**Background**
A mining contractor bores ventilation and ore raises up to 3 m across. From a chamber it drills a pilot hole downwards, then pulls a reamer back up. It needs a hydraulic raise borer with a pipe loader, on its own crawler. A heavy steel fabricator with a machine shop will build 12 a year.

**Goals**
- Pull 2,750 kN steadily and 4,400 kN at peak, with the weight of all it lifts included.
- Turn with 150 kN m steadily and 175 kN m at peak, and at 25 rpm or more under light load.
- Carry a string of 130 t, about 400 m.
- Bore at 60 to 90 degrees from level.
- Load pipes of up to 500 kg with no lifting by hand.
- Pass 600 l/min of flushing water down the string.
- Let nothing fall when power fails or a hose bursts. Put a stop within reach at the drill and on both sides of the crawler.

**Constraints**
- Pipe: 254 mm across, 1,524 mm long, with squares of 216 and 200 mm and a taper thread of two turns an inch.
- The chamber is 5.6 m high. Its concrete floor takes 16 rock bolts of 36 mm.
- The drifts are 4 m high, with ramps of 1 in 7 and no power along them. Bridges carry 40 t.
- Supply: 660 V, three-phase, for 133 kW of electric motors. The air is wet and dusty.
- Build cost: about 700,000 euros each.
- The shop's lathe takes pieces up to 2 m, and its inside tool can't cut a thread as deep as the pipe's. Its chrome bath takes up to 3 m.

The designer's answer:

**What the rock and the drift ask for**

Two load cases size the rig. In reaming, 4,400 kN hang on the head while 175 kN m turn it. In pipe changing, 130 t (1,275 kN) hang in the table with the head unscrewed. The drift sets the third problem: an upright derrick that holds a 1.5 m pipe stands over 4 m high, so it must lie down to travel.

The 40 t limit leaves room for derrick and power pack on one crawler. A separate power pack would need a second vehicle on every move.

**Four cylinders that push the head up**

The rods are pinned in the frame and the barrels ride with the head, so the full bore does the pulling. Four bores of 250 give 196,350 mm2: 2,750 kN at 14 MPa and 4,400 kN at 22.4 MPa. With the barrels fixed and the rods of 180 pulling, only 94,600 mm2 would work, and the peak would need 46.5 MPa.

The barrels are 325 outside. At 22.4 MPa the bore sees 87 MPa of hoop stress (22.4 x (325² + 250²) / (325² - 250²)). Rods and barrels are too long for the lathe, so they are sawn from stock that comes to size, then ground or honed. The stroke is 1,950: one pipe of 1,524, its thread, and room for the wrenches.

**Columns that hold the torque**

Two columns, 1,500 apart, take the torque through bronze bushes: 175 / 1.5 = 117 kN each. If a column stood free with the head up, the lever above its foot would be 2.45 m. With a section modulus of 1.10 million mm3 that is 260 MPa, before the hose hole near the foot. That is too much for S355 under a pulsating load, so a jack of 1,500 stroke in each column braces the crown against the roof. At 3,275 the columns don't fit the chrome bath. They are ground and greased where the bushes run.

**Four motors round a hollow spindle**

One pinion would carry 442 kN at its teeth at peak torque, or 369 MPa over module and face (442,000 / (199.5 x 6)) before any form factor. Four pinions bring that to 92 MPa, and their side forces cancel. Each has 34 teeth of module 6 on a wheel of 132.

Four 2.5 l motors on 280 l/min turn the spindle at 7 rpm. At half volume and in series they reach 29 rpm, with a quarter of the torque. The steady torque at 6 rpm is 94 kW at the spindle, and losses bring that close to the motor's 132. At full feed the motors' tops stop 10 under the crown. The barrels and the valve rack stand higher, and lie before or behind it.

A large thrust bearing takes the pull and a smaller one the pilot thrust. A splined drive sleeve floats 70 in the gear shaft, so threads can be made up without forcing the feed. Its upper neck, 160 outside and 52 inside, has 245 MPa at 4,400 kN. Water enters through a fixed tube of 50 bore, at 5.1 m/s for 600 l/min.

**A pipe thread that can be thrown away**

The spindle's pipe thread is made and broken with every pipe. Cut into the drive sleeve, it would cost the whole splined piece when worn. So it sits in a separate chuck, 310 long, screwed onto the sleeve. Four round keys, each half in chuck and half in collar, keep it from unscrewing when a pipe is broken out. The joint adds to the build cost, but a worn thread then costs one plain piece.

Our lathe can't cut the taper thread inside, so chuck and starter pipe have a straight M170 x 6.

**Holding and feeding pipe**

A fork slides under the pipe's shoulder. The shoulder bears on about 5,150 mm2, so 1,275 kN give 248 MPa, which calls for jaws of wear steel. A socket on the chuck's square is lowered over the pipe's square to break the pipe's lower joint.

The loader's tube lifts 90 degrees and its arm swings the pipe to the spindle. A 500 kg pipe 1.35 m out asks 6.6 kN m of the swing, besides the arm; the cylinder gives 14 there (89 kN x 0.16 m). With the tube upright the pipe hangs as far from the lift's axis, and that cylinder holds 17 kN m (98 kN x 0.17 m).

**Tilting to drill, folding to travel**

The derrick hinges on its feet and tilts 30 degrees, held by two turnbuckle stays, for each of which the frame has four pin holes. At full tilt and peak pull a stay carries about 1,050 kN (2,200 x 0.76 / 1.59), or 161 MPa in its 91 mm relief. The eyes are 42CrMo4.

Tilt alone leaves the crown at 4.1 m and the feet on the floor. So the feet are pinned to the crawler too. The derrick lands on a beam between them, and the same two cylinders go on to fold everything by another 30 degrees. A second pair would add about 1.3 t and its cost. The cylinders pull 2,533 kN together: 3,300 kN m for tilt and 2,210 for fold.

**Crawler and power**

A 60 kW diesel drives the tracks where there is no cable. At 34 t a 1 in 7 ramp asks 47 kN, and rolling perhaps 33. The tracks pull 121 kN at their rated 20 kN m each (20 / 0.33, twice).

**Making twelve a year**

Twelve a year don't pay for casting patterns. Frame, gear case and loader are mostly flame-cut or laser-cut S355, welded, then bored in line. The shafts are turned from 42CrMo4. Enclosure and tank are S235 sheet. Bearings, motors, pumps, tracks, switchgear and all cylinders but those of the feed are bought.

**Hoses, stops and burst lines**

Most lines from head to crawler run in a sleeved bundle on the right, with slack for feed, tilt and fold. Hoses across the head stay below the crown's underside at full feed. Burst valves sit in the barrels' upper ports and shut at 80 l/min; fast travel needs 50 in each. Load-holding or lock valves hold the tilt, the loader, the wrench and the fork, and brakes hold the tracks. Three stop buttons drop the contactor and the controller's outputs.

**Building and reaching it**

Feet go onto the crawler, then the frame onto the feet. The head comes down complete with cylinders and columns, then crown, jacks and loader. Sleeve and floating shaft come out with the gear case shut, and the chuck comes off alone.

**Check against the brief**

Five things asked for below aren't in the model that follows yet: the drive sleeve's stronger steel, the chuck's taper thread, the roof jacks' pads and extensions, the holding valves of feed and jacks, and the changeover between the pumps. The first four hold up its release.

- Pull and speed: met by calculation for cylinders and motors, at 4,400 kN and 29 rpm. The peak pull is missed for the drive sleeve: its threaded pin has near 500 MPa then, and 42CrMo4 this thick yields at about 500 too. The sleeve needs a stronger steel, chosen by a sum for the chuck's tightening, pull, torque and fatigue, and then a load test. The bending of the rods' pins and the thrust bearing's rating are still to be worked out.
- Torque: met by calculation for motors and pump at 150 kN m (30.2 of 35 MPa), not shown at 175. The motors ask 32 MPa for 175 kN m, and 27.4 for 150 (32 x 150 / 175). A main pump of 28 MPa would miss the peak and leave only 0.6 for valves and hoses at 150, so it gives 35. At 175 and 5 rpm hoses, cooler and filter take about 0.8, and the valves are bought for a loss of 2 at most: 34.8 in all, too near 35 to be sure. That is 113 kW of oil (35 x 194 / 60), or about 126 of the motor's 132 with a pump of 90%, and the feed draws on it too. The losses are to be measured; if they are higher, valves and hoses must be larger. The stresses in the gears' teeth and the braced columns are to be calculated.
- String of 130 t: met for the fork's jaws, with 248 MPa on steel that yields at about 1,200. The pipe's shoulder is to be checked with its maker's steel; table and beams to be load-tested.
- 60 to 90 degrees: the reach is met, with about 100 mm of stay thread engaged at full tilt. There the peak pull also pushes the feet along the floor with 2,200 kN (4,400 x sin 30), so the bolts' hold is to be tested.
- Pipe handling: the cylinders have the force for 500 kg; the jaws' grip on wet pipe is to be tested.
- Pipe thread: missed. Standard pipe needs a chuck whose box is cut by an outside shop. The thread's taper and size have to come from the pipe's maker, and the chuck's wall is to be checked for them.
- Water: met by bore; packings to be tested.
- Falling loads: without lock valves the wrench would sink by 150 if its hose bursts, and the fork would slide on a tilted table. Both have them right on their cylinders' ports. The feed misses this: its burst valves stay open below 80 l/min, where head and string can sink by up to 1.6 m a minute (80 / 49.1). It needs load-holding valves on the barrels' upper ports for a power cut, and the jacks need lock valves on theirs. All holding valves and brakes are to be tested. Stops: met, three.
- Chamber: met for height. The highest point is 5,405 upright and about 5,550 near 13 degrees, so the stroke sensor's cable leaves it at the side, below its top. Bracing is missed on a tilted derrick: the jacks' flat pads need wedges there, and past about 20 degrees packing too, as they no longer reach the roof. Loose pieces can fall from there, so the jacks need swivelling pads and bolted-on extensions; what keeps the pads from sliding along the roof is to be worked out.
- Floor bolts: met, 16.
- Drift: met, about 3.4 m folded.
- Ramp: pull met; balance to be tested.
- Mass: about 34 t by estimate, 33 for the pieces drawn and 1 for oil, fuel and hoses; to be weighed.
- Supply: met, 132.75 kW of motors.
- Wet, dusty air: not shown. The cabinet's cables pass through grommets, but the protection class of cabinet, boxes and motors is still to be specified.
- Cost: not costed; to be priced against the 700,000 euros before release. Welded plate and the shared tilt cylinders serve it.

Other trade-offs: the fold's lugs and back plate are sized for a derrick without string, so it must never fold with pipe in the chuck or the fork. With the head run down, a pipe in either would reach through the table. So the controller moves the tilt cylinders only when the stroke sensor shows the head down and a sensor under the table finds no pipe. The soles clear the floor by only 250 when folded. The rig is 3.28 m wide with its loader, and the hose loops on the right stand out further until they are tied in. The changeover from main pump to diesel pump is still to be detailed.

design.py (build123d, millimetres) builds the pieces and their assembly, and ends with product, the parts list, where each made piece names the folder of its shop programs. Part 1 of 6:

FILE: design.py
"""Hydraulic raise borer on its crawler. z is up, the origin lies on the floor under the spindle, the crawler stands at +y."""
from math import acos, atan, atan2, copysign, cos, degrees, dist, hypot, pi, radians, sin, tan

from build123d import *


# ---- Materials and finishes
S355, S235, C45, CRMO = "structural steel S355", "mild steel S235", "steel C45", "alloy steel 42CrMo4"
WEAR, BRONZE, IRON, STAINLESS, ALUMINIUM = "wear steel 450 HB", "phosphor bronze", "cast iron", "stainless steel 304", "aluminium 5052-H32"
YELLOW, GREY, DARK, BLACK, BROWN, SILVER = "#e9cf1c paint", "#58616c paint", "#33363a paint", "#17181a paint", "#7d3a28 paint", "#aeb3ba paint"
# Cut edges are broken 0.3 before painting: those of doors and hatches on the router, those of the heavy plates with a hand grinder as slag and welds are dressed.

# ---- Standards
PITCH = {3: 0.5, 4: 0.7, 6: 1, 8: 1.25, 10: 1.5, 12: 1.75, 16: 2, 20: 2.5, 24: 3, 18: 1.5, 22: 1.5, 33: 2, 60: 2}  # M22 and M33 are ISO 9974 ports, which seal on a flat face
CLEAR = {3: 3.2, 4: 4.5, 6: 6.6, 8: 9, 10: 11, 12: 13.5, 16: 17.5, 20: 22, 24: 26, 36: 39}
SOCKET_HEAD = {3: (5.5, 2.5), 4: (7, 3), 6: (10, 5), 8: (13, 6), 10: (16, 8), 12: (18, 10), 16: (24, 14), 20: (30, 17)}  # ISO 4762: head, key
HEX_HEAD = {6: (10, 4), 10: (16, 6.4), 12: (18, 7.5), 16: (24, 10), 20: (30, 12.5), 24: (36, 15)}  # ISO 4017: flats, height
COUNTERBORE = {8: (15, 9), 10: (18, 12)}  # DIN 974: diameter, depth
DRILL_POINT = 0.3  # the length of a point of 118 degrees against its drill's diameter
PORT, BIG_PORT, WATER_PORT = 22, 33, 60
ELBOW = {PORT: (14, 27, 38, 60), BIG_PORT: (18, 41, 70, 95), WATER_PORT: (24, 70, 95, 130)}  # stud, flats, height and reach of the outlet
NIPPLE, GREASE_WAY, GREASE_GROOVE = 8, 5, (2, 8)  # DIN 71412 thread; drilling; depth and width
LEAD_IN, PLAY, PRESS, SEAT_PLAY, PIN_FLOAT = 1, 0.15, 0.08, 0.2, 0.5
FIXTURE_HOLE = 9  # holds a large plate on the milling table
SIDES = (-1, 1)

# ---- Axes
SIDE_X, CYLINDER_Y = 750, 420
FEED = (-290, 1660)
TILT, FOLD, FLOAT, WRENCH_STROKE, FORK_STROKE, JACK_STROKE, JAW_OPEN = 30, 30, 70, 150, 300, 1500, 35
HINGE, FOLD_AXIS = (760, 200), (1400, 380)  # the derrick tilts on its feet; for tramming both fold up onto the crawler
PIPE_D, PIPE_TOP = 254, 800  # the starter pipe stands on the rock; feed and loader take pipes of 1524
PIPE_FLATS, PIPE_NECK, PIPE_FLAT_L, PIPE_SHOULDER = 216, 200, 100, 160  # a square at its top for the upper wrench, and one under a shoulder for the fork
PIPE_THREAD, PIPE_PIN, BIG_PITCH = 170, 130, 6  # a straight thread for the taper thread of two turns an inch, which is deeper than the lathe's inside tool reaches

# ---- Pins
LARGE_PIN, PIN_D, SMALL_PIN, PIN_HEAD_T, KEEPER_T, DOWEL = 100, 90, 50, 15, 10, 20
PIN_HEAD, PIN_SCREW, RAM_EYE = {LARGE_PIN: 115, PIN_D: 110, SMALL_PIN: 70}, {LARGE_PIN: 20, PIN_D: 20, SMALL_PIN: 12}, {LARGE_PIN: 220, SMALL_PIN: 84}

# ---- Feet and stays
SOLE_W, SOLE_Y, SOLE_T = 550, (-1260, 1000), 50
ANCHOR, ANCHOR_X, ANCHOR_Y = 36, 228, (-1190, -700, 590, 920)  # for the site's 16 rock bolts
STAY_FOOT, STAY_HEAD = (-965, 195), (-885, 1005)
STAY_L, STAY_LEAN = dist(STAY_FOOT, STAY_HEAD), atan2(STAY_HEAD[0] - STAY_FOOT[0], STAY_HEAD[1] - STAY_FOOT[1])
STAY_D, STAY_THREAD, STAY_SLEEVE_L, STAY_SHANK, STAY_RELIEF = 160, 100, 570, 287, 14
EYE_R, EYE_NECK, LOWER_EYE_W, UPPER_EYE_W, EYE_SPACER_T = 100, 115, 195, 180, 25
TOMMY_D, TOMMY_Z = 30, (230, 340)
HINGE_R, HINGE_LUG_T = 110, 45
STAY_SLEEVE = [(STAY_D, STAY_SLEEVE_L)]
STAY_BORE = [(STAY_THREAD, 200), (STAY_THREAD + 4, STAY_SLEEVE_L - 400), (STAY_THREAD, 200)]
STAY_STUD = [(STAY_THREAD - 9, STAY_RELIEF), (STAY_THREAD, STAY_SHANK - STAY_RELIEF)]
REST, REST_Y, REST_Z, REST_SCREW = (50, 40, 230), -770, 250, 150  # with its pin drawn a stay leans on a screw, set for 5 to 23 degrees
REST_TIP = STAY_FOOT[0] + EYE_R / cos(STAY_LEAN) + (REST_Z + 24 / 2 - STAY_FOOT[1]) * tan(STAY_LEAN)
FOLD_ARM_T, FOLD_TOE_R, FOLD_R, FOLD_HEAD_Z, FOLD_HEEL, FOLD_STOP, FOLD_STOP_Z = 40, 100, 150, 520, 950, (120, 100, 40), 280
CRADLE, CRADLE_Z = (200, 80), 800  # at full tilt the lift lugs land on it, and the tilt cylinders then raise the feet too

# ---- Frame
CHEEK_T, CHEEK_GAP, CHEEK_FRONT, CHEEK_BACK, CHEEK_Z, BEAM_Z = 55, 250, -1045, -650, (298, 1135), (130, 590)
CHEEK_W = CHEEK_GAP + 2 * CHEEK_T
CHEEK_IN, CHEEK_OUT = SIDE_X - CHEEK_W / 2, SIDE_X + CHEEK_W / 2
CAP_Y, CAP_T, STAY_HOLE_PITCH, ROD_PIN_Z = (-1010, -745), 25, 170, 460
STAY_HOLES = [(STAY_HEAD[0], STAY_HEAD[1] - k * STAY_HOLE_PITCH) for k in range(4)]  # the lower ones hold the derrick tilted
BOSS_R, BOSS_T = 85, 30  # they carry the pins close to the rods and the stays
DECK_W, DECK_L, DECK_T = 380, 1140, 60
DECK_TOP = BEAM_Z[1] + DECK_T
TABLE_Y, TABLE_TOP, TABLE_T, RIB_X, RIB_T, RIB_H = (-1000, 600), 355, 50, 200, 45, 80
BEAM_Y, BEAM_T, BEAM_H, BEAM_SLOT, BEAM_SLOT_AT = 190, 60, 225, (170, 80), (400, 190)  # they carry the string when it hangs in the fork
BACK_T, BACK_Z = 50, (225, 560)
TILT_X, TILT_EYE, TILT_BASE, TILT_LUG_R, TILT_LUG_T, TILT_GAP, TILT_STROKE = 365, (930, 1550), (3910, 280), 130, 55, 120, 1190
LIFT_LUG_KNEE = (1320, 500)  # height and radius; above it the lug stays clear of the head's hoses
CROSS_TUBE, CROSS_TUBE_AT = (140, 12), ((800, 740), (760, 420))
STARTER_HOLE, STARTER_SEAT = 280, (298, 20)
STARTER_BUSH, STARTER_BORE = [(STARTER_HOLE - 2 * SEAT_PLAY, 60), (STARTER_SEAT[0] - 1, STARTER_SEAT[1])], [(PIPE_D + 4, 80)]
STAND_Y, STAND_X, STAND_TOP, STAND_T = 150, (-1170, -975), 1030, 20
STOP_BOX, STOP_BOX_HOLES = (150, 110, 165), ((0, -72), (0, 72))
HOSE_WAY, HOSE_WAY_AT = 50, (520, 100)
TABLE_VALVE, TABLE_VALVE_X, TABLE_VALVE_Y, TABLE_VALVE_HOLES = (250, 160, 100), 375, -890, ((-100, 0), (100, 0))  # the loader's on the left, the fork's on the right
PIPE_SENSOR_AT, SENSOR_PLATE = (-330, 150), (60, 10)  # x and z, where a pipe in the chuck or the fork is round; width and thickness

# ---- Lower fork
FORK_W, FORK_Y, FORK_T, FORK_GAP = 520, (-750, -150), 40, PIPE_NECK + 4
FORK_JAW, FORK_JAW_Y = (145, 260, 50), -310
FORK_FEED = TABLE_TOP + FORK_T + FORK_JAW[2] + 5 - PIPE_TOP + PIPE_SHOULDER  # where a hanging pipe's shoulder stands just over the jaws; under thrust it is FLOAT lower, with 30 of stroke left
SLIDE_Y, SLIDE_X, SLIDE_T, SLIDE_BEND = (-800, -450), (340, 385, 480), 10, 30
FORK_SCREWS = [(x, y) for x in (-190, -65, 65, 190) for y in (-520,)] + [(x, -690) for x in (-190, 190)]
POST_X, POST, FORK_AXIS_Z = 435, (60, 60, 90), 415
GUIDE_W, GUIDE_L, GUIDE_T, GUIDE_Y = 60, 560, 35, -130
GUIDE_X = FORK_W / 2 + 1 + GUIDE_W / 2
FORK_RAM, FORK_RAM_Y, FORK_RAM_FEET = (80, 40, 460), -130, [(x, y) for x in (-56, 56) for y in (30, 430)]  # barrel, rod, length
FORK_LOCK = (40, 80, 380, 65)  # the lock valve on both ports: width, where it begins and ends, height over the barrel's axis

# ---- Columns and crown
COLUMN_D, COLUMN_WALL, COLUMN_Z, COLUMN_SPIGOT = 273, 25, (710, 3985), 240
COLUMN_PLAY, COLUMN_WAY = 0.3, 285
COLUMN_BORE, COLUMN_PORT_Z = COLUMN_D - 2 * COLUMN_WALL, 820
COLUMN_FOOT = [(COLUMN_SPIGOT - PLAY, DECK_TOP - BEAM_Z[0] + DECK_T), (COLUMN_D - 1, COLUMN_Z[0] - DECK_TOP), (COLUMN_BORE - 1, 40)]
COLUMN_FOOT_BORE = [(130, sum(length for _, length in COLUMN_FOOT))]
CROWN_Z, CROWN_T, CROWN_END_R, CROWN_HALF, CROWN_HOLE = 4040, 90, 185, 225, 180
CROWN_PCD, CROWN_SCREWS = 250, 8
JACK_D, JACK_ROD, JACK_L, JACK_FLANGE_T = 160, 100, 1750, 20
COLUMN_FLANGE, COLUMN_FLANGE_BORE = [(COLUMN_BORE - 1, 30), (298, CROWN_Z - COLUMN_Z[1])], [(JACK_D + 4, 30 + CROWN_Z - COLUMN_Z[1])]

# ---- Feed cylinders
BARREL_D, BARREL_Z, BARREL_TOP = 325, (1205, 3460), 3580
BORE, ROD_D, ROD_FOOT, ROD_GRIND = 250, 180, 370, 0.2
SADDLE_D, COLLAR_PLAY = BARREL_D - 0.6, 0.2  # between stop ring and collar a barrel is ground true to its bore
LOWER_PORT_Z, UPPER_PORT_Z, LIFTING_HOLE_Z = 1372, 3428, 3515
SPOT_FACE, SPOT_FACE_R, BURST_VALVE_L = {PORT: 36, BIG_PORT: 50}, BARREL_D / 2 - 2.5, 30  # diameter by port, and how far from the axis they lie
COLLAR, COLLAR_Z, STOP_RING = (365, 20, 105), 1725, (365, 20, 50)  # diameter, wall, length; under the stop ring lies a fillet weld of 18
FEED_HOSE, FEED_HOSE_X, HOSE_STRAP, HOSE_STRAP_Z = 30, 552, (2, 50), 2750  # thickness and width of the straps on the rear barrels
GLAND_RING_T, GLAND_PCD, GLAND_SCREWS = 40, 290, 18
ROD_SEAL, PISTON_SEAL = (200, 12), (230, 20)  # ISO 5597 and ISO 7425 grooves: diameter, width
SEAL_FOOT, SEAL_LIP = 0.5, 1.15  # their heights against the groove's depth
GLAND_SEAT, GLAND_RING_BORE, ROD_WIPER = (263, 10), 186, (196, 10)
GLAND = [(262, 10), (BORE - 0.1, 90), (BORE - 8.4, 7), (BORE - 0.1, 43)]
GLAND_BORE = [(ROD_D, 20), ROD_SEAL, (ROD_D, 118)]
PISTON = [(220, 45), (BORE - 0.3, 35), PISTON_SEAL, (BORE - 0.3, 35), (220, 30)]
PISTON_L, PISTON_SOCKET, PISTON_RECESS, PISTON_PCD, PISTON_SCREWS = 165, 45, 22, 120, 6
PISTON_BORE = [(ROD_D, 15), ROD_SEAL, (ROD_D, 18), (50, PISTON_L - PISTON_SOCKET - PISTON_RECESS), (160, PISTON_RECESS)]
PISTON_Z = BARREL_Z[1] + FEED[0] - PISTON_L

# ---- Gear case
CASE_W, CASE_D, CASE_Z, FLOOR_T, LID_T, WALL_T = 1080, 1200, (1340, 2040), 120, 140, 50
FLOOR_TOP, LID_Z = CASE_Z[0] + FLOOR_T, CASE_Z[1] - LID_T
FLOOR_RING = (790, 520, 90)  # stiffens the floor round the reaming bearing: outside, bore, thickness
LID_SCREW_X, LID_SCREW_Y = (-450, -130, 130, 450), (-500, -180, 180, 500)
LID_DOWEL_DEPTH, DOWEL_M6, DOWEL_F7 = 40, 0.02, 0.04  # tight in the wall, sliding in the lid; both holes are blind, so a dowel can't walk out
WING_W, WING_GAP, LOWER_WING_Z, LOWER_WING_T, UPPER_WING_T = 400, 25, 1275, 200, 100
CLAMP_SCREW_X, CLAMP_SCREW_Z, CLAMP_EAR, CLAMP_FRONT = 182, (35, 165), 50, 190
BUSH_SEAT, BUSH_L, WIPER = 297, 90, (285, 12)
BUSH_LAND = (BUSH_L - WIPER[1] - GREASE_GROOVE[1]) / 2
GUIDE_BUSH = [(BUSH_SEAT + PRESS, BUSH_LAND), (BUSH_SEAT - 2 * GREASE_GROOVE[0], GREASE_GROOVE[1]), (BUSH_SEAT + PRESS, BUSH_LAND + WIPER[1])]
GUIDE_BUSH_BORE = [(COLUMN_D, BUSH_LAND), (COLUMN_D + 2 * GREASE_GROOVE[0], GREASE_GROOVE[1]), (COLUMN_D, BUSH_LAND), WIPER]
RETAINER, RETAINER_PCD = (360, 277, 10), 330  # outside, bore, thickness
SIGHT_X, SIGHT_Z, OIL_PORT_Z = 335, 1735, 1965
NAME_PLATE, NAME_PLATE_Z, MARK_PLATE, MARK_PLATE_Z = (265, 175), 1620, (115, 80), 1475
HOSE_LUG_X, HOSE_LUG_Z, HOSE_LUG_T = 465, 1310, 20
HOSE_LUG_SCREWS = [(x, z) for x in (-40, 40) for z in (58, 108)]
PUMP_AT, PUMP_DROP, PUMP_FEET = (-130, -560), 120, ((-45, 90), (45, 90), (-130, 0))
SUCTION_AT, DRAIN_AT, BREATHER_AT, OIL_WAY = (120, -500), (0, 500), (-40, -250), 13
PILOT_OIL_AT, OIL_POCKET_AT, OIL_POCKET = (-100, 173), (-86, 149), (72, 28)  # the pocket leads the oil over the pilot bearing's washer
FILLER_Y = -520  # where the way from the filling coupling opens into the case

# ---- Gearing and spindle
MODULE, WHEEL_TEETH, PINION_TEETH, BACKLASH = 6, 132, 34, 0.3
CENTRES, MOTOR_ANGLE = MODULE * (WHEEL_TEETH + PINION_TEETH) / 2, 51.5
MOTOR_ANGLES = (180 + MOTOR_ANGLE, 360 - MOTOR_ANGLE, MOTOR_ANGLE, 180 - MOTOR_ANGLE)
MOTORS = [(CENTRES * cos(radians(a)), CENTRES * sin(radians(a))) for a in MOTOR_ANGLES]
SHAFT_D, JOURNAL = 260, 100
REAM_BEARING, PILOT_BEARING, GUIDE_BEARING, PINION_BEARING = (480, 132), (420, 95), (400, 65), (180, 46)  # 29452, 29352, NU 1052, NJ 2220: outside, width
REAM_SEAT, PILOT_SEAT = (REAM_BEARING[0] + SEAT_PLAY, 30), (PILOT_BEARING[0] + SEAT_PLAY, 20)  # diameter, depth
GUIDE_SEAT, PINION_SEAT = (GUIDE_BEARING[0] + SEAT_PLAY, 10), (PINION_BEARING[0] + 0.04, PINION_BEARING[1])  # G7: the pinions' outer rings slide in
JOURNAL_M5, END_FLOAT = 0.02, 0.5
UPPER_PINION_SEAT = (PINION_SEAT[0], PINION_SEAT[1] + END_FLOAT)
SHIM_T = 2  # picked at assembly from a set in steps of 0.1, so that the thrust bearings have no play
RELIEF, PINION_RELIEF, SHAFT_RELIEF, SHAFT_WAY, LID_HOLE = 4, 150, 350, 280, 100  # what turns stays clear of the case
FACE_STOCK = 0.25  # ground off each face of the wheel's plate
WHEEL_Z, WHEEL_T, WHEEL_HOLE_PCD = FLOOR_TOP - REAM_SEAT[1] + REAM_BEARING[1], 200 - 2 * FACE_STOCK, 600
PILOT_Z = LID_Z + PILOT_SEAT[1] - PILOT_BEARING[1]
NOSE_D, NOSE_T, NOSE_PCD, NOSE_SCREWS, LIP_SEAL = 580, 100, 520, 8, (300, 20)
SHAFT_Z, STEP_Z, SHAFT_TOP, FLOAT_BORE = CASE_Z[0] - NOSE_T, 1800, CASE_Z[1] + 20, 232  # the shaft runs out through the lid, so that its bore is shut off from the oil
KEY_W, KEY_H, KEY_L, KEY_SEAT, KEYS = 45, 25, 180, 15, 4  # DIN 6885
SPLINE, MOTOR_SPLINE = (6, 31), (4, 22)  # module, teeth
GEAR_SHAFT = [(SHAFT_D + PRESS, WHEEL_Z + WHEEL_T - SHAFT_Z), (298, PILOT_Z - SHIM_T - WHEEL_Z - WHEEL_T), (SHAFT_D + PRESS, SHAFT_TOP - PILOT_Z + SHIM_T)]
GEAR_SHAFT_BORE = [(202, 15), (176, STEP_Z - SHAFT_Z - 15), (FLOAT_BORE, SHAFT_TOP - STEP_Z)]
PINION_Z, MOTOR_SPLINE_L = FLOOR_TOP - PINION_BEARING[1], 90
PINION_SHAFT = [(JOURNAL + JOURNAL_M5, PINION_BEARING[1]), (120, WHEEL_Z - 5 - FLOOR_TOP), (MODULE * (PINION_TEETH + 2), WHEEL_T + 10), (120, LID_Z - WHEEL_Z - WHEEL_T - 5),
                (JOURNAL + JOURNAL_M5, PINION_BEARING[1]), (77, 104), (MOTOR_SPLINE[0] * (MOTOR_SPLINE[1] + 2), MOTOR_SPLINE_L)]
# The drive sleeve runs up through the gear shaft. The floating shaft is screwed over its end like a cap nut and locked by six screws; both come out with the lid on.
FLOAT_THREAD, FLOAT_THREAD_L, WATER_BORE, WASH_PIPE_D = 170, 130, 52, 60
SLEEVE_TOP = STEP_Z + 5 + FLOAT_THREAD_L
LOCK_PCD, LOCK_SCREWS = 120, 6
PACKING, FLOAT_SEAL, FACE_SEAL = (72, 8), (220, 8), (66, 6, 5)  # grooves: diameter, width; O-ring: bore, cord, depth of its recess
# The chuck is a saver sub: it is screwed onto the sleeve's pin against the collar, at the drive's peak torque, and is changed alone when its pipe thread is worn.
# Its threads and the pin's are timed to the flats by a gauge. Four round keys, each sunk half in chuck and half in collar, keep it on when a pipe is broken out.
CHUCK_L, CHUCK_PIN, CHUCK_GAP = 310, 145, 1  # the pin's end stays off the chuck's floor, and an O-ring there keeps the water out of the thread
PIN_NECK_D, PIN_NECK_L, PIN_NECK_R = 160, 20, 6  # the thread's relief under the collar
CHUCK_KEY_D, CHUCK_KEY_T, CHUCK_KEY_PLAY = 100, 16, 0.5
CHUCK_KEY_SCREW, CHUCK_KEY_HOLE = 8, (25, 0)  # the screw only keeps the key in its seat, and jacks it out by the tapped hole in its middle
CHUCK_KEY = [(CHUCK_KEY_D - CHUCK_KEY_PLAY, CHUCK_KEY_T)]
CHUCK = [(PIPE_D, CHUCK_L)]
CHUCK_BORE = [(PIPE_THREAD, PIPE_PIN + 5), (PIPE_THREAD + 2, 15), (WATER_BORE, CHUCK_L - PIPE_PIN - CHUCK_PIN - FACE_SEAL[2] - 20),
              (FACE_SEAL[0] + 2 * FACE_SEAL[1], FACE_SEAL[2] - CHUCK_GAP), (PIPE_THREAD + 2, 15), (PIPE_THREAD, CHUCK_PIN + CHUCK_GAP - 15)]
SLEEVE_Z = PIPE_TOP + CHUCK_L - CHUCK_PIN
NECK_D, NECK_L, NECK_R = (170, 160), 65, 12
DRIVE_SLEEVE = [(PIPE_THREAD, CHUCK_PIN), (PIPE_D, SHAFT_Z - FLOAT - PIPE_TOP - CHUCK_L),
                (SPLINE[0] * (SPLINE[1] + 2), SLEEVE_TOP - FLOAT_THREAD_L - NECK_R - SHAFT_Z + FLOAT), (FLOAT_THREAD, FLOAT_THREAD_L + NECK_R)]
DRIVE_SLEEVE_BORE = [(WATER_BORE, SLEEVE_TOP - SLEEVE_Z - FLOAT - 10), (WASH_PIPE_D + 4, FLOAT + 10 - FACE_SEAL[2]), (FACE_SEAL[0] + 2 * FACE_SEAL[1], FACE_SEAL[2])]
FLOATING_SHAFT = [(FLOAT_BORE - 2 * PLAY, FLOAT_THREAD_L + 30), FLOAT_SEAL, (FLOAT_BORE - 2 * PLAY, 17)]
FLOATING_BORE = [(FLOAT_THREAD, FLOAT_THREAD_L - 10), (FLOAT_THREAD + 2, 15), (WASH_PIPE_D + 2, 12), PACKING, (WASH_PIPE_D + 2, 10), PACKING, (WASH_PIPE_D + 2, 12)]
COVER, COVER_RECESS, COVER_PCD, COVER_SCREWS, WEEP_HOLE = (360, 60), (296, 40), 330, 6, 10  # diameter, thickness; what passes the packings runs out on the lid
COVER_TOP, WATER_TUBE_Z, WATER_PCD = CASE_Z[1] + COVER[1], SLEEVE_TOP - 5, 135
WATER_TUBE = [(WASH_PIPE_D - 0.1, COVER_TOP - 20 - WATER_TUBE_Z), (LID_HOLE - PLAY, 20), (165, 30)]
WATER_TUBE_BORE = [(50, COVER_TOP - 6 - WATER_TUBE_Z), (WATER_PORT + 1, 8), (WATER_PORT, 28)]
MOTOR_D, MOTOR_H, MOTOR_PILOT, MOTOR_PCD, MOTOR_SCREWS, MOTOR_FLAT, MOTOR_PORTS = 300, 330, (200, 10), 328, 6, 125, ((-55, 250), (55, 250))
ROTOR_H, ROTOR_SOCKET, MOTOR_PLUG_Z = 155, 96, MOTOR_H - 15
CHARGE_BLOCK, CHARGE_HOLES, CHARGE_PORT_Z = (90, 140, 100), ((0, -52), (0, 52)), (28, 72)
MOTOR_TURNS = (90, 0, -90, 90)  # which way each motor's ports look

# ---- Upper wrench
YOKE_W, YOKE_Y, YOKE_Z, YOKE_T, YOKE_WALL, YOKE_H = 1000, (-450, 330), 1080, 30, 20, 115
WRENCH_X, WRENCH_RAM, WRENCH_RAM_HOLES = 410, (80, 32, 215), ((0, -58), (0, 58))
WRENCH_LOCK, WRENCH_LOCK_Z = (120, 96, 60), 170  # the lock valve round the lower port, and how far down that lies
SOCKET_BELL, SOCKET_JAW, SOCKET_DISC, SOCKET_NECK, SOCKET_FLANGE = (420, 25), (420, 45), (670, 100), (420, 130), (600, 30)  # diameter, thickness
CAM_ROLLER, CAM_STUD, CAM_ROLLER_R, CAM_ROLLER_ANGLE = (40, 20), (18, 36), 296, 30  # KR 40; the socket turns on four of them
ROLLER_BLOCK, CAM_ROLLER_Z = (40, 50, 44), 25
FLANGE_Z = YOKE_Z + YOKE_T + CAM_ROLLER_Z + CAM_ROLLER[0] / 2
SOCKET_Z = FLANGE_Z - SOCKET_NECK[1] - SOCKET_DISC[1] - SOCKET_JAW[1] - SOCKET_BELL[1]

# ---- Rack, valves and accumulators
RACK_W, RACK_Z, RACK_T, RACK_DEPTH = 1020, (1905, 2890), 10, 280
RACK_SCREWS = [(x, z) for x in (-410, -220, 220, 410) for z in (1935, 2015)]
RACK_RIB_X, RACK_RIB, RACK_RIB_Z = (-490, -175, 175, 490), 80, (2000, 2300)  # how deep they are, and where
MANIFOLD, MANIFOLD_Z, MANIFOLD_SCREWS = (330, 280, 150), 2670, [(x, z) for x in (-140, 140) for z in (-100, 100)]
SOLENOID_X, SOLENOID_GRIP, SOLENOID_PLUG = (-100, 0, 100), 30, (105, 105)  # left feed, wrench, right feed; where the coils' plugs stand, and how high
SOLENOID_SCREWS = [(x, y) for x in (-23, 23) for y in (-27, 27)]  # ISO 4401-05
VALVE_P, VALVE_T, VALVE_AB, VALVE_HOLE = (16.7, 0), (-9.5, 23.8), (1.6, 10.3), 11  # ISO 4401-05
P_PORT, T_PORT, WORK_PORT = (55, 0, 50), (-55, 28, 85), (6, 120)  # the back ports and their galleries' height; the work ports beside each valve
MOTOR_VALVE, MOTOR_VALVE_AT, MOTOR_VALVE_SCREWS = (200, 220, 160), (335, 2700), ((0, -80), (0, 80))
MOTOR_VALVE_PORTS, MOTOR_VALVE_INLET, STUB = [(x, z) for x in (-40, 40) for z in (-35, 45)], 55, 40
BOX, BOX_Y, BOX_WALL, BOX_SCREWS = (260, 130, 100), 440, 4, ((-60, 50), (60, 50))
BOX_GLANDS, TERMINAL_X = ((-26, 24), (26, 24), (0, 24)), 93
BOARD, BOARD_T, BOARD_LIFT = (200, 90), 1.6, 14
BOARD_HOLES = [(x, y) for x in (-94, 94) for y in (-39, 39)]
BOX_LID_HOLES = [(x, y) for x in (-120, 120) for y in (-55, 55)]
DISTRIBUTOR, DISTRIBUTOR_X, DISTRIBUTOR_HOLES = (70, 280, 90), 440, ((0, -120), (0, 120))
SHELF_BACK, SHELF_DEPTH, SHELF_T, PAD_Z, PAD_T, PAD_HOLES = -600, 190, 8, 1935, 60, (-60, 60)
ACCUMULATOR_Y, STRAP_HOLES = -705, (-22, 22)
LEFT_SHELF, LEFT_VESSEL, LEFT_VESSELS = (370, 1835, 2085), (160, 275), ((-92, 2040), (92, 2015))  # width, floor, top; diameter, height; x, strap
RIGHT_SHELF, RIGHT_VESSEL, RIGHT_VESSELS = (250, 1895, 2085), (140, 360), ((0, 2040),)
APRON_Y, APRON_H = SHELF_BACK - 3 * SHELF_T, 70

# ---- Loader; (u, v) lie across its tube, u to the rear and v up
PIVOT_X, TUBE_Y, TUBE_Z, TUBE_D, TUBE_WALL, TUBE_END = -1085, -800, 580, 170, 20, -2215
TUBE_PLAY, TUBE_CAP_T = 0.2, 10
REACH, SWING_IN = hypot(PIVOT_X, TUBE_Y), degrees(atan(TUBE_Y / PIVOT_X))
BRACKET_T, BRACKET_GAP, BRACKET_Z, BRACKET_W, PIVOT_HEAD = 30, 200, (300, 900), 300, 137
BRACKET_SCREWS = [(y, z) for y in (-805, -735) for z in (350, 750, 850)]
ROOT_R, ROOT_L, ROOT_T, ROOT_WAY = 100, 160, 195, PIN_D + 2
LIFT_BASE, LIFT_EYE = (-1253, 385), (-2015, 385)
ARM_X, ARM_GAP, MEMBER_W, ARM_T, STRIP_T, STRIP_BEND = -1945, 240, 135, 12, 10, 30
ARM_W = ARM_GAP + 2 * MEMBER_W
ARM_BACK = [(-85, -90), (-250, 180), (-460, 1080), (-490, 1420), (-330, 1585)]
ARM_FRONT = [(105, 60), (-190, 900)]
ARM_SLOT, ARM_SLOTS = (100, 50), ((1, 150), (1, 365), (1, 575), (1, 790), (2, 85), (2, 240), (3, 115))  # the leg and the way along it
HUB_D, HUB_SEAT, HUB_L, THRUST_T, LUG_HUB_T, LUG_HUB_R = 210, 190, 155, 5, 200, 112
ARM_HUB, ARM_HUB_BORE = [(HUB_D, HUB_L)], [(HUB_SEAT, HUB_L)]
HUB_LAND = (HUB_L - GREASE_GROOVE[1]) / 2
ARM_BUSH = [(HUB_D, THRUST_T), (HUB_SEAT + PRESS, HUB_LAND), (HUB_SEAT - 2 * GREASE_GROOVE[0], GREASE_GROOVE[1]), (HUB_SEAT + PRESS, HUB_LAND)]
ARM_BUSH_BORE = [(TUBE_D, THRUST_T + HUB_LAND), (TUBE_D + 2 * GREASE_GROOVE[0], GREASE_GROOVE[1]), (TUBE_D, HUB_LAND)]
PIVOT_BUSH, JAW_BUSH = (95, 80), (70, MEMBER_W)  # seat, length
SWING_BASE, SWING_R, SWING_ANGLE = (-330, 820), 240, 100
SWING_EYE = (SWING_R * sin(radians(SWING_ANGLE)), SWING_R * cos(radians(SWING_ANGLE)))
EAR_T, EAR_GAP, EAR_R, EYE_W = 25, 64, 48, 60
JAW_PIVOT, JAW_BASE, JAW_LEVER, JAW_SHAFT_D, JAW_T, LEVER_HUB_D = (-80, 1120), (-392, 996), 130, 60, 50, 90
JAW_EYE = (JAW_PIVOT[0] + JAW_LEVER * sin(radians(JAW_OPEN / 2)), JAW_PIVOT[1] - JAW_LEVER * cos(radians(JAW_OPEN / 2)))
JAW_HUB_R, FIXED_JAW_T, FIXED_JAW_SCREWS = 55, 30, ((-90, 1535), (-215, 1440), (-215, 1290))
JAW_PAD, JAW_PAD_ANGLE, JAW_PAD_HOLES, SERRATION = (90, 90, 25), -30, (-25, 25), (6, 2.5, 14)  # its grooves: pitch, depth, count
ARM_TUBE, ARM_TUBE_AT, SPACER_D = (85, 8), (-185, 215), 80
ARM_RIB, ARM_RIBS = (ARM_GAP, 120, 12), ((-410, 1345), (-405, 1280), (-345, 895))
ARM_TIE, ARM_TIES, TIE_SLOT = (ARM_GAP, 110, 12), ((-300, 1525), (-215, 1170)), (90, 26)
SENSOR_BRACKET, JAW_SENSOR_AT, JAW_SENSOR_X = (105, 60, 8), (-436, 1055), -45
LIFT_RAM, SWING_RAM, JAW_RAM, TILT_RAM = (100, 50, 600), (110, 50, 585), (70, 30, 215), (298, 110, 1850)  # barrel, rod, pin to gland
RAM_VALVE, TILT_VALVE = (0.45, 0.7), (0.65, 0.8)  # where a cylinder's valve block begins and ends, in parts of its length

# ---- Crawler
TRACK_X, TRACK_W, TRACK_T, WHEEL_R, IDLER_Y, SPROCKET_Y, GROUSER = 780, 350, 30, 330, 1530, 3630, 20
AXLE_Z = WHEEL_R + TRACK_T + GROUSER
CHASSIS_T, CHASSIS_X, CHASSIS_Z = 40, 525, (260, 830)
FOLD_ARM_IN = CHASSIS_X - 2 - FOLD_ARM_T
TILT_BEAM, TILT_BEAM_AT, TILT_HORN = (273, 25), (4190, 360), 40  # tube and wall; the lugs reach half round it, with horns so wide
TRAVEL_HOSE_WAY, TRAVEL_HOSE_AT = (260, 110), (3250, 320)
TRACK_FRAME, TRACK_FRAME_Y, CROSS_BEAM, CROSS_BEAM_Y, BEAM_R = (200, 260, 16), (1900, 3250), (200, 200, 12), (2150, 2800), 24
AXLE_D, TENSION_BLOCK, TENSION_Y, TENSION_SCREW, NUT_T = 80, (50, 60, 40), 90, 150, 21.5  # the screws push the idler 35 forward, or let it 30 back
IDLER_FORK_T, DRIVE_PLATE_T, DRIVE_PILOT, DRIVE_PCD, DRIVE_SCREWS = 25, 45, 240, 290, 8
SPROCKET_T, SPROCKET_TEETH, SPROCKET_BORE, SPROCKET_PCD = 40, 21, 332, 385
LOWER_ROLLERS, UPPER_ROLLERS, ROLLER_HOLES = (2050, 2310, 2570, 2830, 3090), (2310, 2830), ((0, -100), (0, 100))
BEARER_Y, BEARER_H, BEARER_T = (4100, 5400), 200, 20
SLUNG_X, FUEL_TANK, FUEL_TANK_Y, BATTERY, BATTERY_Y = 770, (340, 650, 380), 4725, (340, 400, 280), 5370  # they hang under the platform
FUEL_WAY, BATTERY_WAY = (100, 5300), (5300, 700)

# ---- Power pack
HOUSE_X, HOUSE_Y, HOUSE_H, HOUSE_CORNER, HOUSE_T, PLATFORM_T = 950, (3100, 6000), 1100, 200, 6, 20
PLATFORM_TOP = CHASSIS_Z[1] + PLATFORM_T
HOUSE_JOINT = HOUSE_Y[1] - HOUSE_CORNER - 100
DOOR, DOOR_T, DOOR_WAY, SIDE_DOORS, FRONT_DOORS, REAR_DOORS = (700, 1000), 3, (620, 880), (3760, 4530, 5300), (-540, 540), (-365, 365)
DOOR_FIXINGS = [(x, z) for z in (-470, 470) for x in (-250, 250)]
VENT_AF, VENT_WEB, VENT_FIELD = 46, 10, (5, 6)
STOP_AT, GAUGES_AT, SUPPLY_AT = (3250, 520), [(3250, z) for z in (680, 800, 920)], (3250, 200)  # on the right, isolator and display take the gauges' holes
DISPLAY, LAMP_Z = (220, 200, 45), 1000
INLET_HOLE, INLET_FLANGE, INLET_SCREWS = 64, (110, 110, 6), [(x, y) for x in (-42, 42) for y in (-42, 42)]
HOSE_WINDOW, HOSE_WINDOW_Z = (320, 560, 60), 330
RAIL, ROOF_T, ROOF_SCREW_Y, ROOF_SLOT = (60, 100, 6), 6, (3350, 4450, 5550), (12, 7)  # the roof is screwed down through slots that lie along the rails
ROOF_Z = PLATFORM_TOP + HOUSE_H + RAIL[1]
HATCH, HATCHES, HATCH_HOLES, BEACON_AT = (700, 800), ((-450, 4000), (450, 3750), (450, 4600)), [(x, y) for x in (-320, 320) for y in (-370, 370)], (0, 5600)
MAIN_MOTOR_AT, MAIN_MOTOR_AXIS, MAIN_MOTOR_FEET = (-480, 4900), 315, [(x, y) for x in (-254, 254) for y in (-228, 228)]  # IEC 315 M
PUMP_FLANGE_Y, PUMP_FLANGE_D, PUMP_PCD = -445, 660, 600  # IEC FF600
DIESEL_AT, DIESEL_FEET, STACK_AT, STACK_D = (480, 5450), [(x, y) for x in (-270, 270) for y in (-220, 220)], (-160, 200), (76, 160)  # pipe, diffuser
COOLER_AT, COOLER_FEET = (-365, 5800), ((-330, -100), (330, -100))
VALVE_BANK_AT, VALVE_BANK_FEET = (0, 3400), ((-270, 0), (270, 0))
TANK, TANK_AT, TANK_T, TANK_PLATE_T = (780, 910, 1050), (440, 4585), 5, 10
TANK_BOSS, SUCTION_STUB, TANK_OUTLET_Z, TANK_DRAIN_Z, TANK_BREATHER = [(50, TANK_T), (60, 20)], (89, 4, 70), 100, 35, (200, -250)
TANK_LEVELS = (650, 970)  # 450 l with head and jacks up, 672 l with them down
BAFFLE_H, BAFFLE_CORNER = 550, 60
MANHOLE, MANHOLE_RING, MANHOLE_PCD, MANHOLE_SCREWS, MANHOLE_Z = 320, (400, 20), 360, 12, 330
GASKET_T, GASKET_GAP = 3, 2.5  # free and squeezed
TANK_FEET, FILTER_D, FILTER_AT, FILTER_HOLES = [(x, y) for x in (-418, 418) for y in (-300, 300)], 160, (0, 250), ((-105, 0), (105, 0))
CABINET, CABINET_AT, CABINET_T, CABINET_END_T, CABINET_LIP = (560, 900, 320), (550, 3760), 6, 10, 55  # wide, high, deep; the middle of its back
CABINET_FEET, CABINET_DOOR_HOLES = [(x, y) for x in (40, 250) for y in (-310, 310)], [(y, z) for y in (-297, 297) for z in (120, 355, 590, 825)]
SWITCHGEAR = {"Breaker": ((-170, 720), (140, 210, 110)), "Contactor": ((-170, 430), (140, 190, 170)), "Soft starter": ((100, 260), (250, 380, 230)),
              "Power supply": ((35, 760), (90, 125, 125)), "Safety relay": ((35, 560), (45, 100, 115)), "Controller": ((185, 680), (150, 230, 55)),
              "Control breaker": ((-55, 760), (36, 90, 80)), "Motor breaker": ((-235, 240), (45, 90, 80)), "Earth bar": ((-235, 95), (24, 110, 30))}  # place, size
CABINET_DOOR = (DOOR_WAY[0] - 8, CABINET[1] + 16)  # it tips out through the side door
CABLE_HOLES, CABLE_HOLE = ((150, 120), (80, 720), (200, 520)), 90
POWER_CABLE, EARTH_CABLE, CONTROL_CABLE = 36, 14, 8


# ---- Shapes that many pieces share
UP, DOWN = (Align.CENTER, Align.CENTER, Align.MIN), (Align.CENTER, Align.CENTER, Align.MAX)
X, Y, Z = Vector(1, 0, 0), Vector(0, 1, 0), Vector(0, 0, 1)
CUT = Mode.SUBTRACT


def aim(point, way, across=None):
    """A place at point whose z looks along way, and whose x along across."""
    return Location(Plane(point, x_dir=across, z_dir=way))


def side(x):
    """Stands a plate that is drawn in (y, z) upright, from x toward +x."""
    return aim((x, 0, 0), X, Y)


def front(y):
    """Stands a plate that is drawn in (x, z) upright, from y toward -y."""
    return aim((0, y, 0), -Y, X)


def circle_of(pcd, count, start=0):
    return [(pcd / 2 * cos(radians(start + k * 360 / count)), pcd / 2 * sin(radians(start + k * 360 / count))) for k in range(count)]


def on(z, points):
    """Places on the face at z that looks up."""
    return [Pos(x, y, z) for x, y in points]


def under(z, points):
    """Places on the face at z that looks down."""
    return [aim((x, y, z), -Z, X) for x, y in points]


def outline(*nodes):
    """A face inside nodes, counter-clockwise: (x, y) is a corner, (x, y, r) a round about that centre, hollow if r is negative."""
    nodes = [(Vector(n[0], n[1]), n[2] if len(n) > 2 else 0) for n in nodes]
    legs = []
    for (a, ra), (b, rb) in zip(nodes, nodes[1:] + nodes[:1]):
        out = (b - a).normalized().rotate(Axis.Z, -degrees(acos((ra - rb) / (b - a).length)))
        legs.append((a + out * ra, b + out * rb))
    edges = []
    for (start, end), (onward, _), (_, r) in zip(legs, legs[1:] + legs[:1], nodes[1:] + nodes[:1]):
        edges.append(Edge.make_line(start, end))
        if r:
            edges.append(Edge.make_tangent_arc(end, end - start, onward))
    return Face(Wire(edges))


def bends(points, t, r):
    """For each bend of a strip whose metal lies left of points: its angle (left is positive), its centre, and how much it takes off each leg."""
    found = []
    for a, b, c in zip(points, points[1:], points[2:]):
        come, go = (Vector(b) - Vector(a)).normalized(), (Vector(c) - Vector(b)).normalized()
        angle = degrees(atan2(come.cross(go).Z, come.dot(go)))
        radius = r + t if angle > 0 else -r
        setback = radius * tan(radians(angle) / 2)
        found.append((angle, Vector(b) - come * setback + Z.cross(come) * radius, setback))
    return found


def folded(points, t, r):
    """The section of a strip of thickness t, bent with the inside radius r."""
    a, b, c, d = (Vector(p) for p in (*points[:2], *points[-2:]))
    near = [(o.X, o.Y, r + t if angle > 0 else -r) for angle, o, _ in bends(points, t, r)]
    far = [(o.X, o.Y, -r if angle > 0 else r + t) for angle, o, _ in bends(points, t, r)]
    last, first = d + Z.cross(d - c).normalized() * t, a + Z.cross(b - a).normalized() * t
    return outline(points[0], *near, points[-1], (last.X, last.Y), *far[::-1], (first.X, first.Y))


def leg(points, k, along, z):
    """A place on leg k of a strip: its z looks into the metal, its x along the leg."""
    way = (Vector(points[k + 1]) - Vector(points[k])).normalized()
    return aim(Vector(points[k]) + way * along + Z * z, Z.cross(way), way)


def contour(steps, inside=False):
    """(diameter, z) along steps of (diameter, length), with a lead-in on each edge that stands out, except at a groove."""
    way, points, z = -1 if inside else 1, [], 0
    sunk = [0 < k < len(steps) - 1 and way * d < min(max(way * s[0] for s in steps[:k]), max(way * s[0] for s in steps[k + 1:])) for k, (d, _) in enumerate(steps)]
    for k, (d, length) in enumerate(steps):
        for other, at, inward in ((k - 1, z, 1), (k + 1, z + length, -1)):
            proud = not 0 <= other < len(steps) or way * (d - steps[other][0]) > 4 * LEAD_IN and not sunk[other]
            points += [(d - 2 * way * LEAD_IN, at), (d, at + inward * LEAD_IN)][::inward] if proud and not sunk[k] else [(d, at)]
        z += length
    return points


def turned(outside, inside=None):
    """The half section of a turned piece along z, from its steps."""
    rim = contour(outside)
    core = contour(inside, True) if inside else [(0, 0), (0, rim[-1][1])]
    return Face(Wire.make_polygon([(d / 2, 0, z) for d, z in rim + core[::-1]]))


def height(steps, k=None):
    """Where step k begins, or the whole length."""
    return sum(length for _, length in steps[:k])


def tapped(d, depth):
    """A blind tapped hole at each current place."""
    Cylinder(d / 2, depth, align=DOWN, mode=CUT)
    Cylinder((d - PITCH[d]) / 2, depth + 3 * PITCH[d], align=DOWN, mode=CUT)


def drilled(d, depth):
    """A blind hole with the drill's point at each current place."""
    Cylinder(d / 2, depth, align=DOWN, mode=CUT)
    with Locations((0, 0, -depth)):
        Cone(0, d / 2, DRILL_POINT * d, align=DOWN, mode=CUT)


def seat(d, depth):
    """A bore with a lead-in at each current place."""
    Cylinder(d / 2, depth, align=DOWN, mode=CUT)
    Cone(d / 2 - LEAD_IN, d / 2 + LEAD_IN, 2 * LEAD_IN, align=DOWN, mode=CUT)


def counterbored(d):
    """A hole for a sunk socket screw at each current place."""
    CounterBoreHole(CLEAR[d] / 2, COUNTERBORE[d][0] / 2, COUNTERBORE[d][1])


def corners(x, y):
    return [(a * x, b * y) for a in SIDES for b in SIDES]


def gear(module, teeth):
    """A hobbed spur gear of 20 degrees, with a tooth on +x."""
    pitch, alpha, deep, tip_r = module * teeth / 2, radians(20), 1.25 * module, 0.2 * module
    half = pi * module / 4 - BACKLASH / 2
    corner = half + deep * tan(alpha) + tip_r * tan(pi / 4 - alpha / 2)  # the centre of the round on the hob's tooth
    low, arcs = deep - tip_r + tip_r * sin(alpha), 1 if teeth > 100 else 2  # so many arcs follow the fillet, and as many the involute

    def cut(u, depth, slope):
        """Where the hob's point at (u, depth) touches the gear; slope is that of its normal."""
        x, y, turn = pitch - depth, depth * slope, (u - depth * slope) / pitch
        return Vector(x * cos(turn) - y * sin(turn), x * sin(turn) + y * cos(turn))

    flank_slope = 1 / tan(alpha)
    top = sin(alpha) * ((((pitch + module) ** 2 - (pitch * cos(alpha)) ** 2) ** 0.5) - pitch * sin(alpha))
    root = [cut(corner - tip_r * sin(a), deep - tip_r + tip_r * cos(a), -tan(a)) for a in ((pi / 2 - alpha) * (k / 2 / arcs) ** 0.6 for k in range(2 * arcs + 1))]
    flank = [cut(half + depth * tan(alpha), depth, -flank_slope) for depth in (low - (low + top) * k / 2 / arcs for k in range(1, 2 * arcs + 1))]
    edges = []
    for k in range(teeth):
        rise = [Vector(p.X, -p.Y).rotate(Axis.Z, k * 360 / teeth) for p in root + flank]
        fall = [p.rotate(Axis.Z, k * 360 / teeth) for p in (root + flank)[::-1]]
        tooth = [*rise, (X * (pitch + module)).rotate(Axis.Z, k * 360 / teeth), *fall]
        edges += [Edge.make_three_point_arc(*tooth[i:i + 3]) for i in range(0, len(tooth) - 1, 2)]
        edges.append(Edge.make_line(fall[-1], Vector(root[0].X, -root[0].Y).rotate(Axis.Z, (k + 1) * 360 / teeth)))
    return Face(Wire(edges))


def spline_bore(module, teeth):
    """The corners of a broach whose straight flanks take gear(module, teeth)."""
    pitch, angle = module * teeth / 2, pi / 2 / teeth
    slope = tan(radians(20) - angle)
    flank = [(pitch * cos(angle) + out * module, pitch * sin(angle) + 0.05 - out * module * slope) for out in (-0.9, 1.2)]
    tooth = [(x, -y) for x, y in flank] + flank[::-1]
    return [(x * cos(a) - y * sin(a), x * sin(a) + y * cos(a)) for a in (2 * pi * k / teeth for k in range(teeth)) for x, y in tooth]


def revolved(outside, inside=None):
    with BuildPart() as piece:
        revolve(turned(outside, inside), Axis.Z)
    return piece.part


def flat_bar(w, h, t):
    with BuildPart() as bar:
        with BuildSketch():
            Rectangle(w, h)
        extrude(amount=t)
    return bar.part


def ring(d, bore, length):
    with BuildPart() as piece:
        with BuildSketch():
            Circle(d / 2)
            Circle(bore / 2, mode=CUT)
        extrude(amount=length)
    return piece.part


def boss(d, hole, t):
    """A round plate whose hole is bored in line with its neighbours'."""
    with BuildPart() as plate:
        Cylinder(d / 2, t, align=UP)
        with Locations((0, 0, t)):
            seat(hole, t)
    return plate.part


def box_tube(w, h, wall, length, r=0):
    with BuildPart() as tube:
        with BuildSketch():
            for inset, mode in ((0, Mode.ADD), (wall, CUT)):
                RectangleRounded(w - 2 * inset, h - 2 * inset, r - inset, mode=mode) if r else Rectangle(w - 2 * inset, h - 2 * inset, mode=mode)
        extrude(amount=length)
    return tube.part

# ---- Pins
PINS = {"Frame pin": (PIN_D, CHEEK_W), "Hinge pin": (PIN_D, CHEEK_OUT - FOLD_ARM_IN), "Fold pin": (LARGE_PIN, CHASSIS_X + CHASSIS_T - FOLD_ARM_IN), "Pivot pin": (PIN_D, BRACKET_GAP + 2 * BRACKET_T),
        "Tilt pin": (LARGE_PIN, TILT_GAP + 2 * TILT_LUG_T), "Lift pin": (SMALL_PIN, BRACKET_GAP + 2 * BRACKET_T),
        "Rod pin": (SMALL_PIN, EAR_GAP + 2 * EAR_T), "Hub pin": (SMALL_PIN, 2 * LUG_HUB_R)}  # hole, grip


def pin_steps(name):
    d, grip = PINS[name]
    return [(PIVOT_HEAD if name == "Pivot pin" else PIN_HEAD[d], PIN_HEAD_T), (d - PLAY, grip + PIN_FLOAT)]


def headed_pin(name):
    screw = PIN_SCREW[PINS[name][0]]
    with BuildPart() as pin:
        revolve(turned(pin_steps(name)), Axis.Z)
        with Locations((0, 0, height(pin_steps(name)))):
            tapped(screw, 2 * screw)
    return pin.part


def make_frame_pin():
    return headed_pin("Frame pin")


def make_hinge_pin():
    return headed_pin("Hinge pin")


def make_fold_pin():
    return headed_pin("Fold pin")


def make_pivot_pin():
    return headed_pin("Pivot pin")


def make_tilt_pin():
    return headed_pin("Tilt pin")


def make_lift_pin():
    return headed_pin("Lift pin")


def make_rod_pin():
    return headed_pin("Rod pin")


def make_hub_pin():
    return headed_pin("Hub pin")


def make_keeper():
    return ring(LARGE_PIN + 10, CLEAR[20], KEEPER_T)


def make_small_keeper():
    return ring(SMALL_PIN + 10, CLEAR[12], KEEPER_T)


# ---- Feet and stays
def make_sole():
    with BuildPart() as sole:
        with BuildSketch():
            with Locations((0, sum(SOLE_Y) / 2)):
                RectangleRounded(SOLE_W, SOLE_Y[1] - SOLE_Y[0], 40)
        extrude(amount=SOLE_T)
        with Locations(*[(s * ANCHOR_X, y) for s in SIDES for y in ANCHOR_Y[:-1]], (0, ANCHOR_Y[-1]), (ANCHOR_X, ANCHOR_Y[-1])):
            Hole(CLEAR[ANCHOR] / 2)
    return sole.part


def make_stay_lug():
    y, top = STAY_FOOT[0], CHEEK_Z[0] - 6
    with BuildPart() as lug:
        extrude(outline((y - 185, SOLE_T), (y + 225, SOLE_T), (y + 60, top - 30, 30), (y - 55, top - 30, 30), (y - 185, SOLE_T + 30)), CHEEK_T)
        with Locations((*STAY_FOOT, CHEEK_T)):
            seat(PIN_D, CHEEK_T)
    return lug.part


def make_hinge_lug():
    with BuildPart() as lug:
        extrude(outline((HINGE[0] - 160, SOLE_T), (HINGE[0] + 200, SOLE_T), (*HINGE, HINGE_R)), HINGE_LUG_T)
        with Locations((*HINGE, HINGE_LUG_T)):
            seat(PIN_D, HINGE_LUG_T)
    return lug.part


def make_fold_arm():
    with BuildPart() as fold_arm:
        extrude(outline((HINGE[0] - FOLD_TOE_R, SOLE_T), (FOLD_HEEL, SOLE_T), (FOLD_AXIS[0] + FOLD_R, FOLD_STOP_Z - FOLD_STOP[1] / 2),
                        (FOLD_AXIS[0], FOLD_HEAD_Z, FOLD_R), (*HINGE, FOLD_TOE_R)), FOLD_ARM_T)
        for at, d in ((HINGE, PIN_D), (FOLD_AXIS, LARGE_PIN)):
            with Locations((*at, FOLD_ARM_T)):
                seat(d, FOLD_ARM_T)
    return fold_arm.part


def make_cradle_beam():
    return flat_bar(2 * FOLD_ARM_IN, *CRADLE)


def make_stay_rest():
    with BuildPart() as post:
        Box(*REST, align=UP)
        with Locations(aim((0, 0, REST_Z - SOLE_T), Y)):
            Hole(24 / 2)
    return post.part


def stay_eye(width):
    with BuildPart() as eye:
        extrude(outline((0, 0, EYE_R), (EYE_R, EYE_NECK), (-EYE_R, EYE_NECK)), width)
        shank = Plane((0, EYE_NECK, width / 2), z_dir=Y)
        revolve(shank * Face(Wire.make_polygon([(0, 0, 0), (STAY_STUD[0][0] / 2, 0, 0), (STAY_STUD[0][0] / 2, 0, STAY_RELIEF), (STAY_THREAD / 2, 0, STAY_RELIEF),
                                                (STAY_THREAD / 2, 0, STAY_SHANK - LEAD_IN), (STAY_THREAD / 2 - LEAD_IN, 0, STAY_SHANK), (0, 0, STAY_SHANK)])), Axis(shank.origin, Y))
        with Locations((0, 0, width)):
            seat(PIN_D, width)
    return eye.part


def make_lower_eye():  # right-hand thread
    return stay_eye(LOWER_EYE_W)


def make_upper_eye():  # left-hand thread
    return stay_eye(UPPER_EYE_W)


def make_eye_spacer():
    return boss(2 * EYE_R, PIN_D, EYE_SPACER_T)


def make_stay_sleeve():
    with BuildPart() as sleeve:
        revolve(turned(STAY_SLEEVE, STAY_BORE), Axis.Z)
        for z, start in zip(TOMMY_Z, (285, 240)):
            with Locations(*[aim((x, y, z), (x, y, 0)) for x, y in circle_of(STAY_D, 4, start)]):
                Cylinder(TOMMY_D / 2, 40, align=DOWN, mode=CUT)
    return sleeve.part


# ---- Frame
def cheek(tapped_for_loader):
    low, high = CHEEK_Z
    with BuildPart() as plate:
        extrude(outline((CHEEK_FRONT, low), (-760, low), (-600, BEAM_Z[0]), (DECK_L / 2 + 20, BEAM_Z[0]), (*HINGE, HINGE_R), (DECK_L / 2 + 80, BEAM_Z[1]),
                        (CHEEK_BACK + 50, BEAM_Z[1] + 50, -50), (CHEEK_BACK, BRACKET_Z[1] + 20), (CAP_Y[1], high), (CAP_Y[0], high - 35, 35)), CHEEK_T)
        with Locations(*on(CHEEK_T, [*STAY_HOLES, HINGE, *[(y, ROD_PIN_Z) for y in (-CYLINDER_Y, 0, CYLINDER_Y)]])):
            seat(PIN_D, CHEEK_T)
        if tapped_for_loader:
            with Locations(*BRACKET_SCREWS):
                Hole(24 / 2)
    return plate.part


def make_cheek():
    return cheek(False)


def make_loader_cheek():
    return cheek(True)


def make_pin_boss():
    return boss(2 * BOSS_R, PIN_D, BOSS_T)


def make_stay_doubler():
    with BuildPart() as strip:
        extrude(outline((*STAY_HOLES[-1], BOSS_R), (*STAY_HOLES[0], BOSS_R)), BOSS_T)
        with Locations(*on(BOSS_T, STAY_HOLES)):
            seat(PIN_D, BOSS_T)
    return strip.part


def make_cheek_cap():
    return flat_bar(CHEEK_GAP, CAP_Y[1] - CAP_Y[0], CAP_T)


DECK_FIXTURE, FLOOR_FIXTURE, WING_FIXTURE = corners(90, 230), corners((CASE_W - WALL_T) / 2, 340), corners(140, 170)


def make_deck():
    with BuildPart() as deck:
        with BuildSketch():
            RectangleRounded(DECK_W, DECK_L, 30)
        extrude(amount=DECK_T)
        with Locations((0, 0, DECK_T)):
            seat(COLUMN_SPIGOT, DECK_T)
        with Locations(*on(DECK_T, [(0, s * CYLINDER_Y) for s in SIDES])):
            seat(ROD_D, DECK_T)
        with Locations(*DECK_FIXTURE):
            Hole(FIXTURE_HOLE / 2)
    return deck.part


FORK_RAM_SCREWS = [(s * POST_X + x, FORK_RAM_Y + y) for s in SIDES for x, y in FORK_RAM_FEET]
TABLE_VALVE_SCREWS = [(s * TABLE_VALVE_X + x, TABLE_VALVE_Y + y) for s in SIDES for x, y in TABLE_VALVE_HOLES]


def shifted(points, by):
    return [(x + by[0], y + by[1]) for x, y in points]


def make_table():
    with BuildPart() as table:
        with BuildSketch():
            with Locations((0, sum(TABLE_Y) / 2)):
                Rectangle(2 * CHEEK_IN, TABLE_Y[1] - TABLE_Y[0])
        extrude(amount=TABLE_T)
        with Locations((0, 0, TABLE_T)):
            Hole(STARTER_HOLE / 2)
            seat(*STARTER_SEAT)
        with Locations(*[(s * HOSE_WAY_AT[0], HOSE_WAY_AT[1]) for s in SIDES]):
            Hole(HOSE_WAY / 2)
        with Locations(*on(TABLE_T, FORK_RAM_SCREWS), *under(0, TABLE_VALVE_SCREWS)):
            tapped(12, 24)
    return table.part


def make_table_rib():
    return flat_bar(TABLE_Y[1] - TABLE_Y[0], RIB_H, RIB_T)


def make_table_beam():
    top, end = TABLE_TOP - TABLE_T, BEAM_Z[0] + 5
    with BuildPart() as beam:
        with BuildSketch():
            add(outline((-CHEEK_IN, top), (-CHEEK_IN, end), (-BEAM_SLOT_AT[0], top - BEAM_H), (BEAM_SLOT_AT[0], top - BEAM_H), (CHEEK_IN, end), (CHEEK_IN, top)))
            with Locations(*[(s * RIB_X, top) for s in SIDES]):
                Rectangle(RIB_T, 2 * RIB_H, mode=CUT)
            with Locations(*[(s * BEAM_SLOT_AT[0], BEAM_SLOT_AT[1]) for s in SIDES]):
                SlotOverall(*BEAM_SLOT, mode=CUT)  # for the hoses
        extrude(amount=BEAM_T)
    return beam.part


def make_sensor_plate():
    width, t = SENSOR_PLATE
    with BuildPart() as plate:
        with Locations((0, -width / 2)):
            Box(width, TABLE_TOP - TABLE_T - PIPE_SENSOR_AT[1] + width / 2, t, align=(Align.CENTER, Align.MIN, Align.MIN))
        Hole(18 / 2)
    return plate.part


def make_back_plate():
    return flat_bar(2 * CHEEK_IN, BACK_Z[1] - BACK_Z[0], BACK_T)


def make_lift_lug():
    y, (knee, r) = TABLE_Y[1] + BACK_T, LIFT_LUG_KNEE
    with BuildPart() as lug:
        extrude(outline((y, BACK_Z[0] + 15), (TILT_EYE[0] + TILT_LUG_R, 340), (*TILT_EYE, TILT_LUG_R), (TILT_EYE[0] - TILT_LUG_R - r, knee, -r), (y, 780)), TILT_LUG_T)
        with Locations((*TILT_EYE, TILT_LUG_T)):
            seat(LARGE_PIN, TILT_LUG_T)
    return lug.part


CROSS_TUBE_L = 2 * (TILT_X - TILT_GAP / 2 - TILT_LUG_T)


def make_cross_tube():
    return ring(CROSS_TUBE[0], CROSS_TUBE[0] - 2 * CROSS_TUBE[1], CROSS_TUBE_L)


def make_stop_stand():
    with BuildPart() as stand:
        extrude(outline((-CHEEK_OUT, 360), (-CHEEK_OUT, 560), (STAND_X[1], 600), (STAND_X[1], STAND_TOP), (STAND_X[0] + 20, STAND_TOP), (STAND_X[0] + 20, 780), (-1020, 360)), STAND_T)
    return stand.part


def make_stop_shelf():
    with BuildPart() as shelf:
        with BuildSketch():
            RectangleRounded(STAND_X[1] - STAND_X[0], 200, 15)
        extrude(amount=STAND_T)
        with Locations(*STOP_BOX_HOLES):
            Hole(8 / 2)
    return shelf.part


def make_starter_bush():
    return revolved(STARTER_BUSH, STARTER_BORE)


# ---- Lower fork
def make_fork():
    half, (near, far) = FORK_GAP / 2, FORK_Y
    throat = -FORK_STROKE - PIPE_D / 2 - 3
    with BuildPart() as fork:
        extrude(outline((-FORK_W / 2, near), (FORK_W / 2, near), (FORK_W / 2, far - 20), (FORK_W / 2 - 20, far), (half + 15, far), (half, far - 30), (half - 40, throat + 40, -40),
                        (40 - half, throat + 40, -40), (-half, far - 30), (-half - 15, far), (20 - FORK_W / 2, far), (-FORK_W / 2, far - 20)), FORK_T)
        with Locations(*FORK_SCREWS):
            Hole(20 / 2)
    return fork.part


def make_fork_jaw():
    return flat_bar(*FORK_JAW)
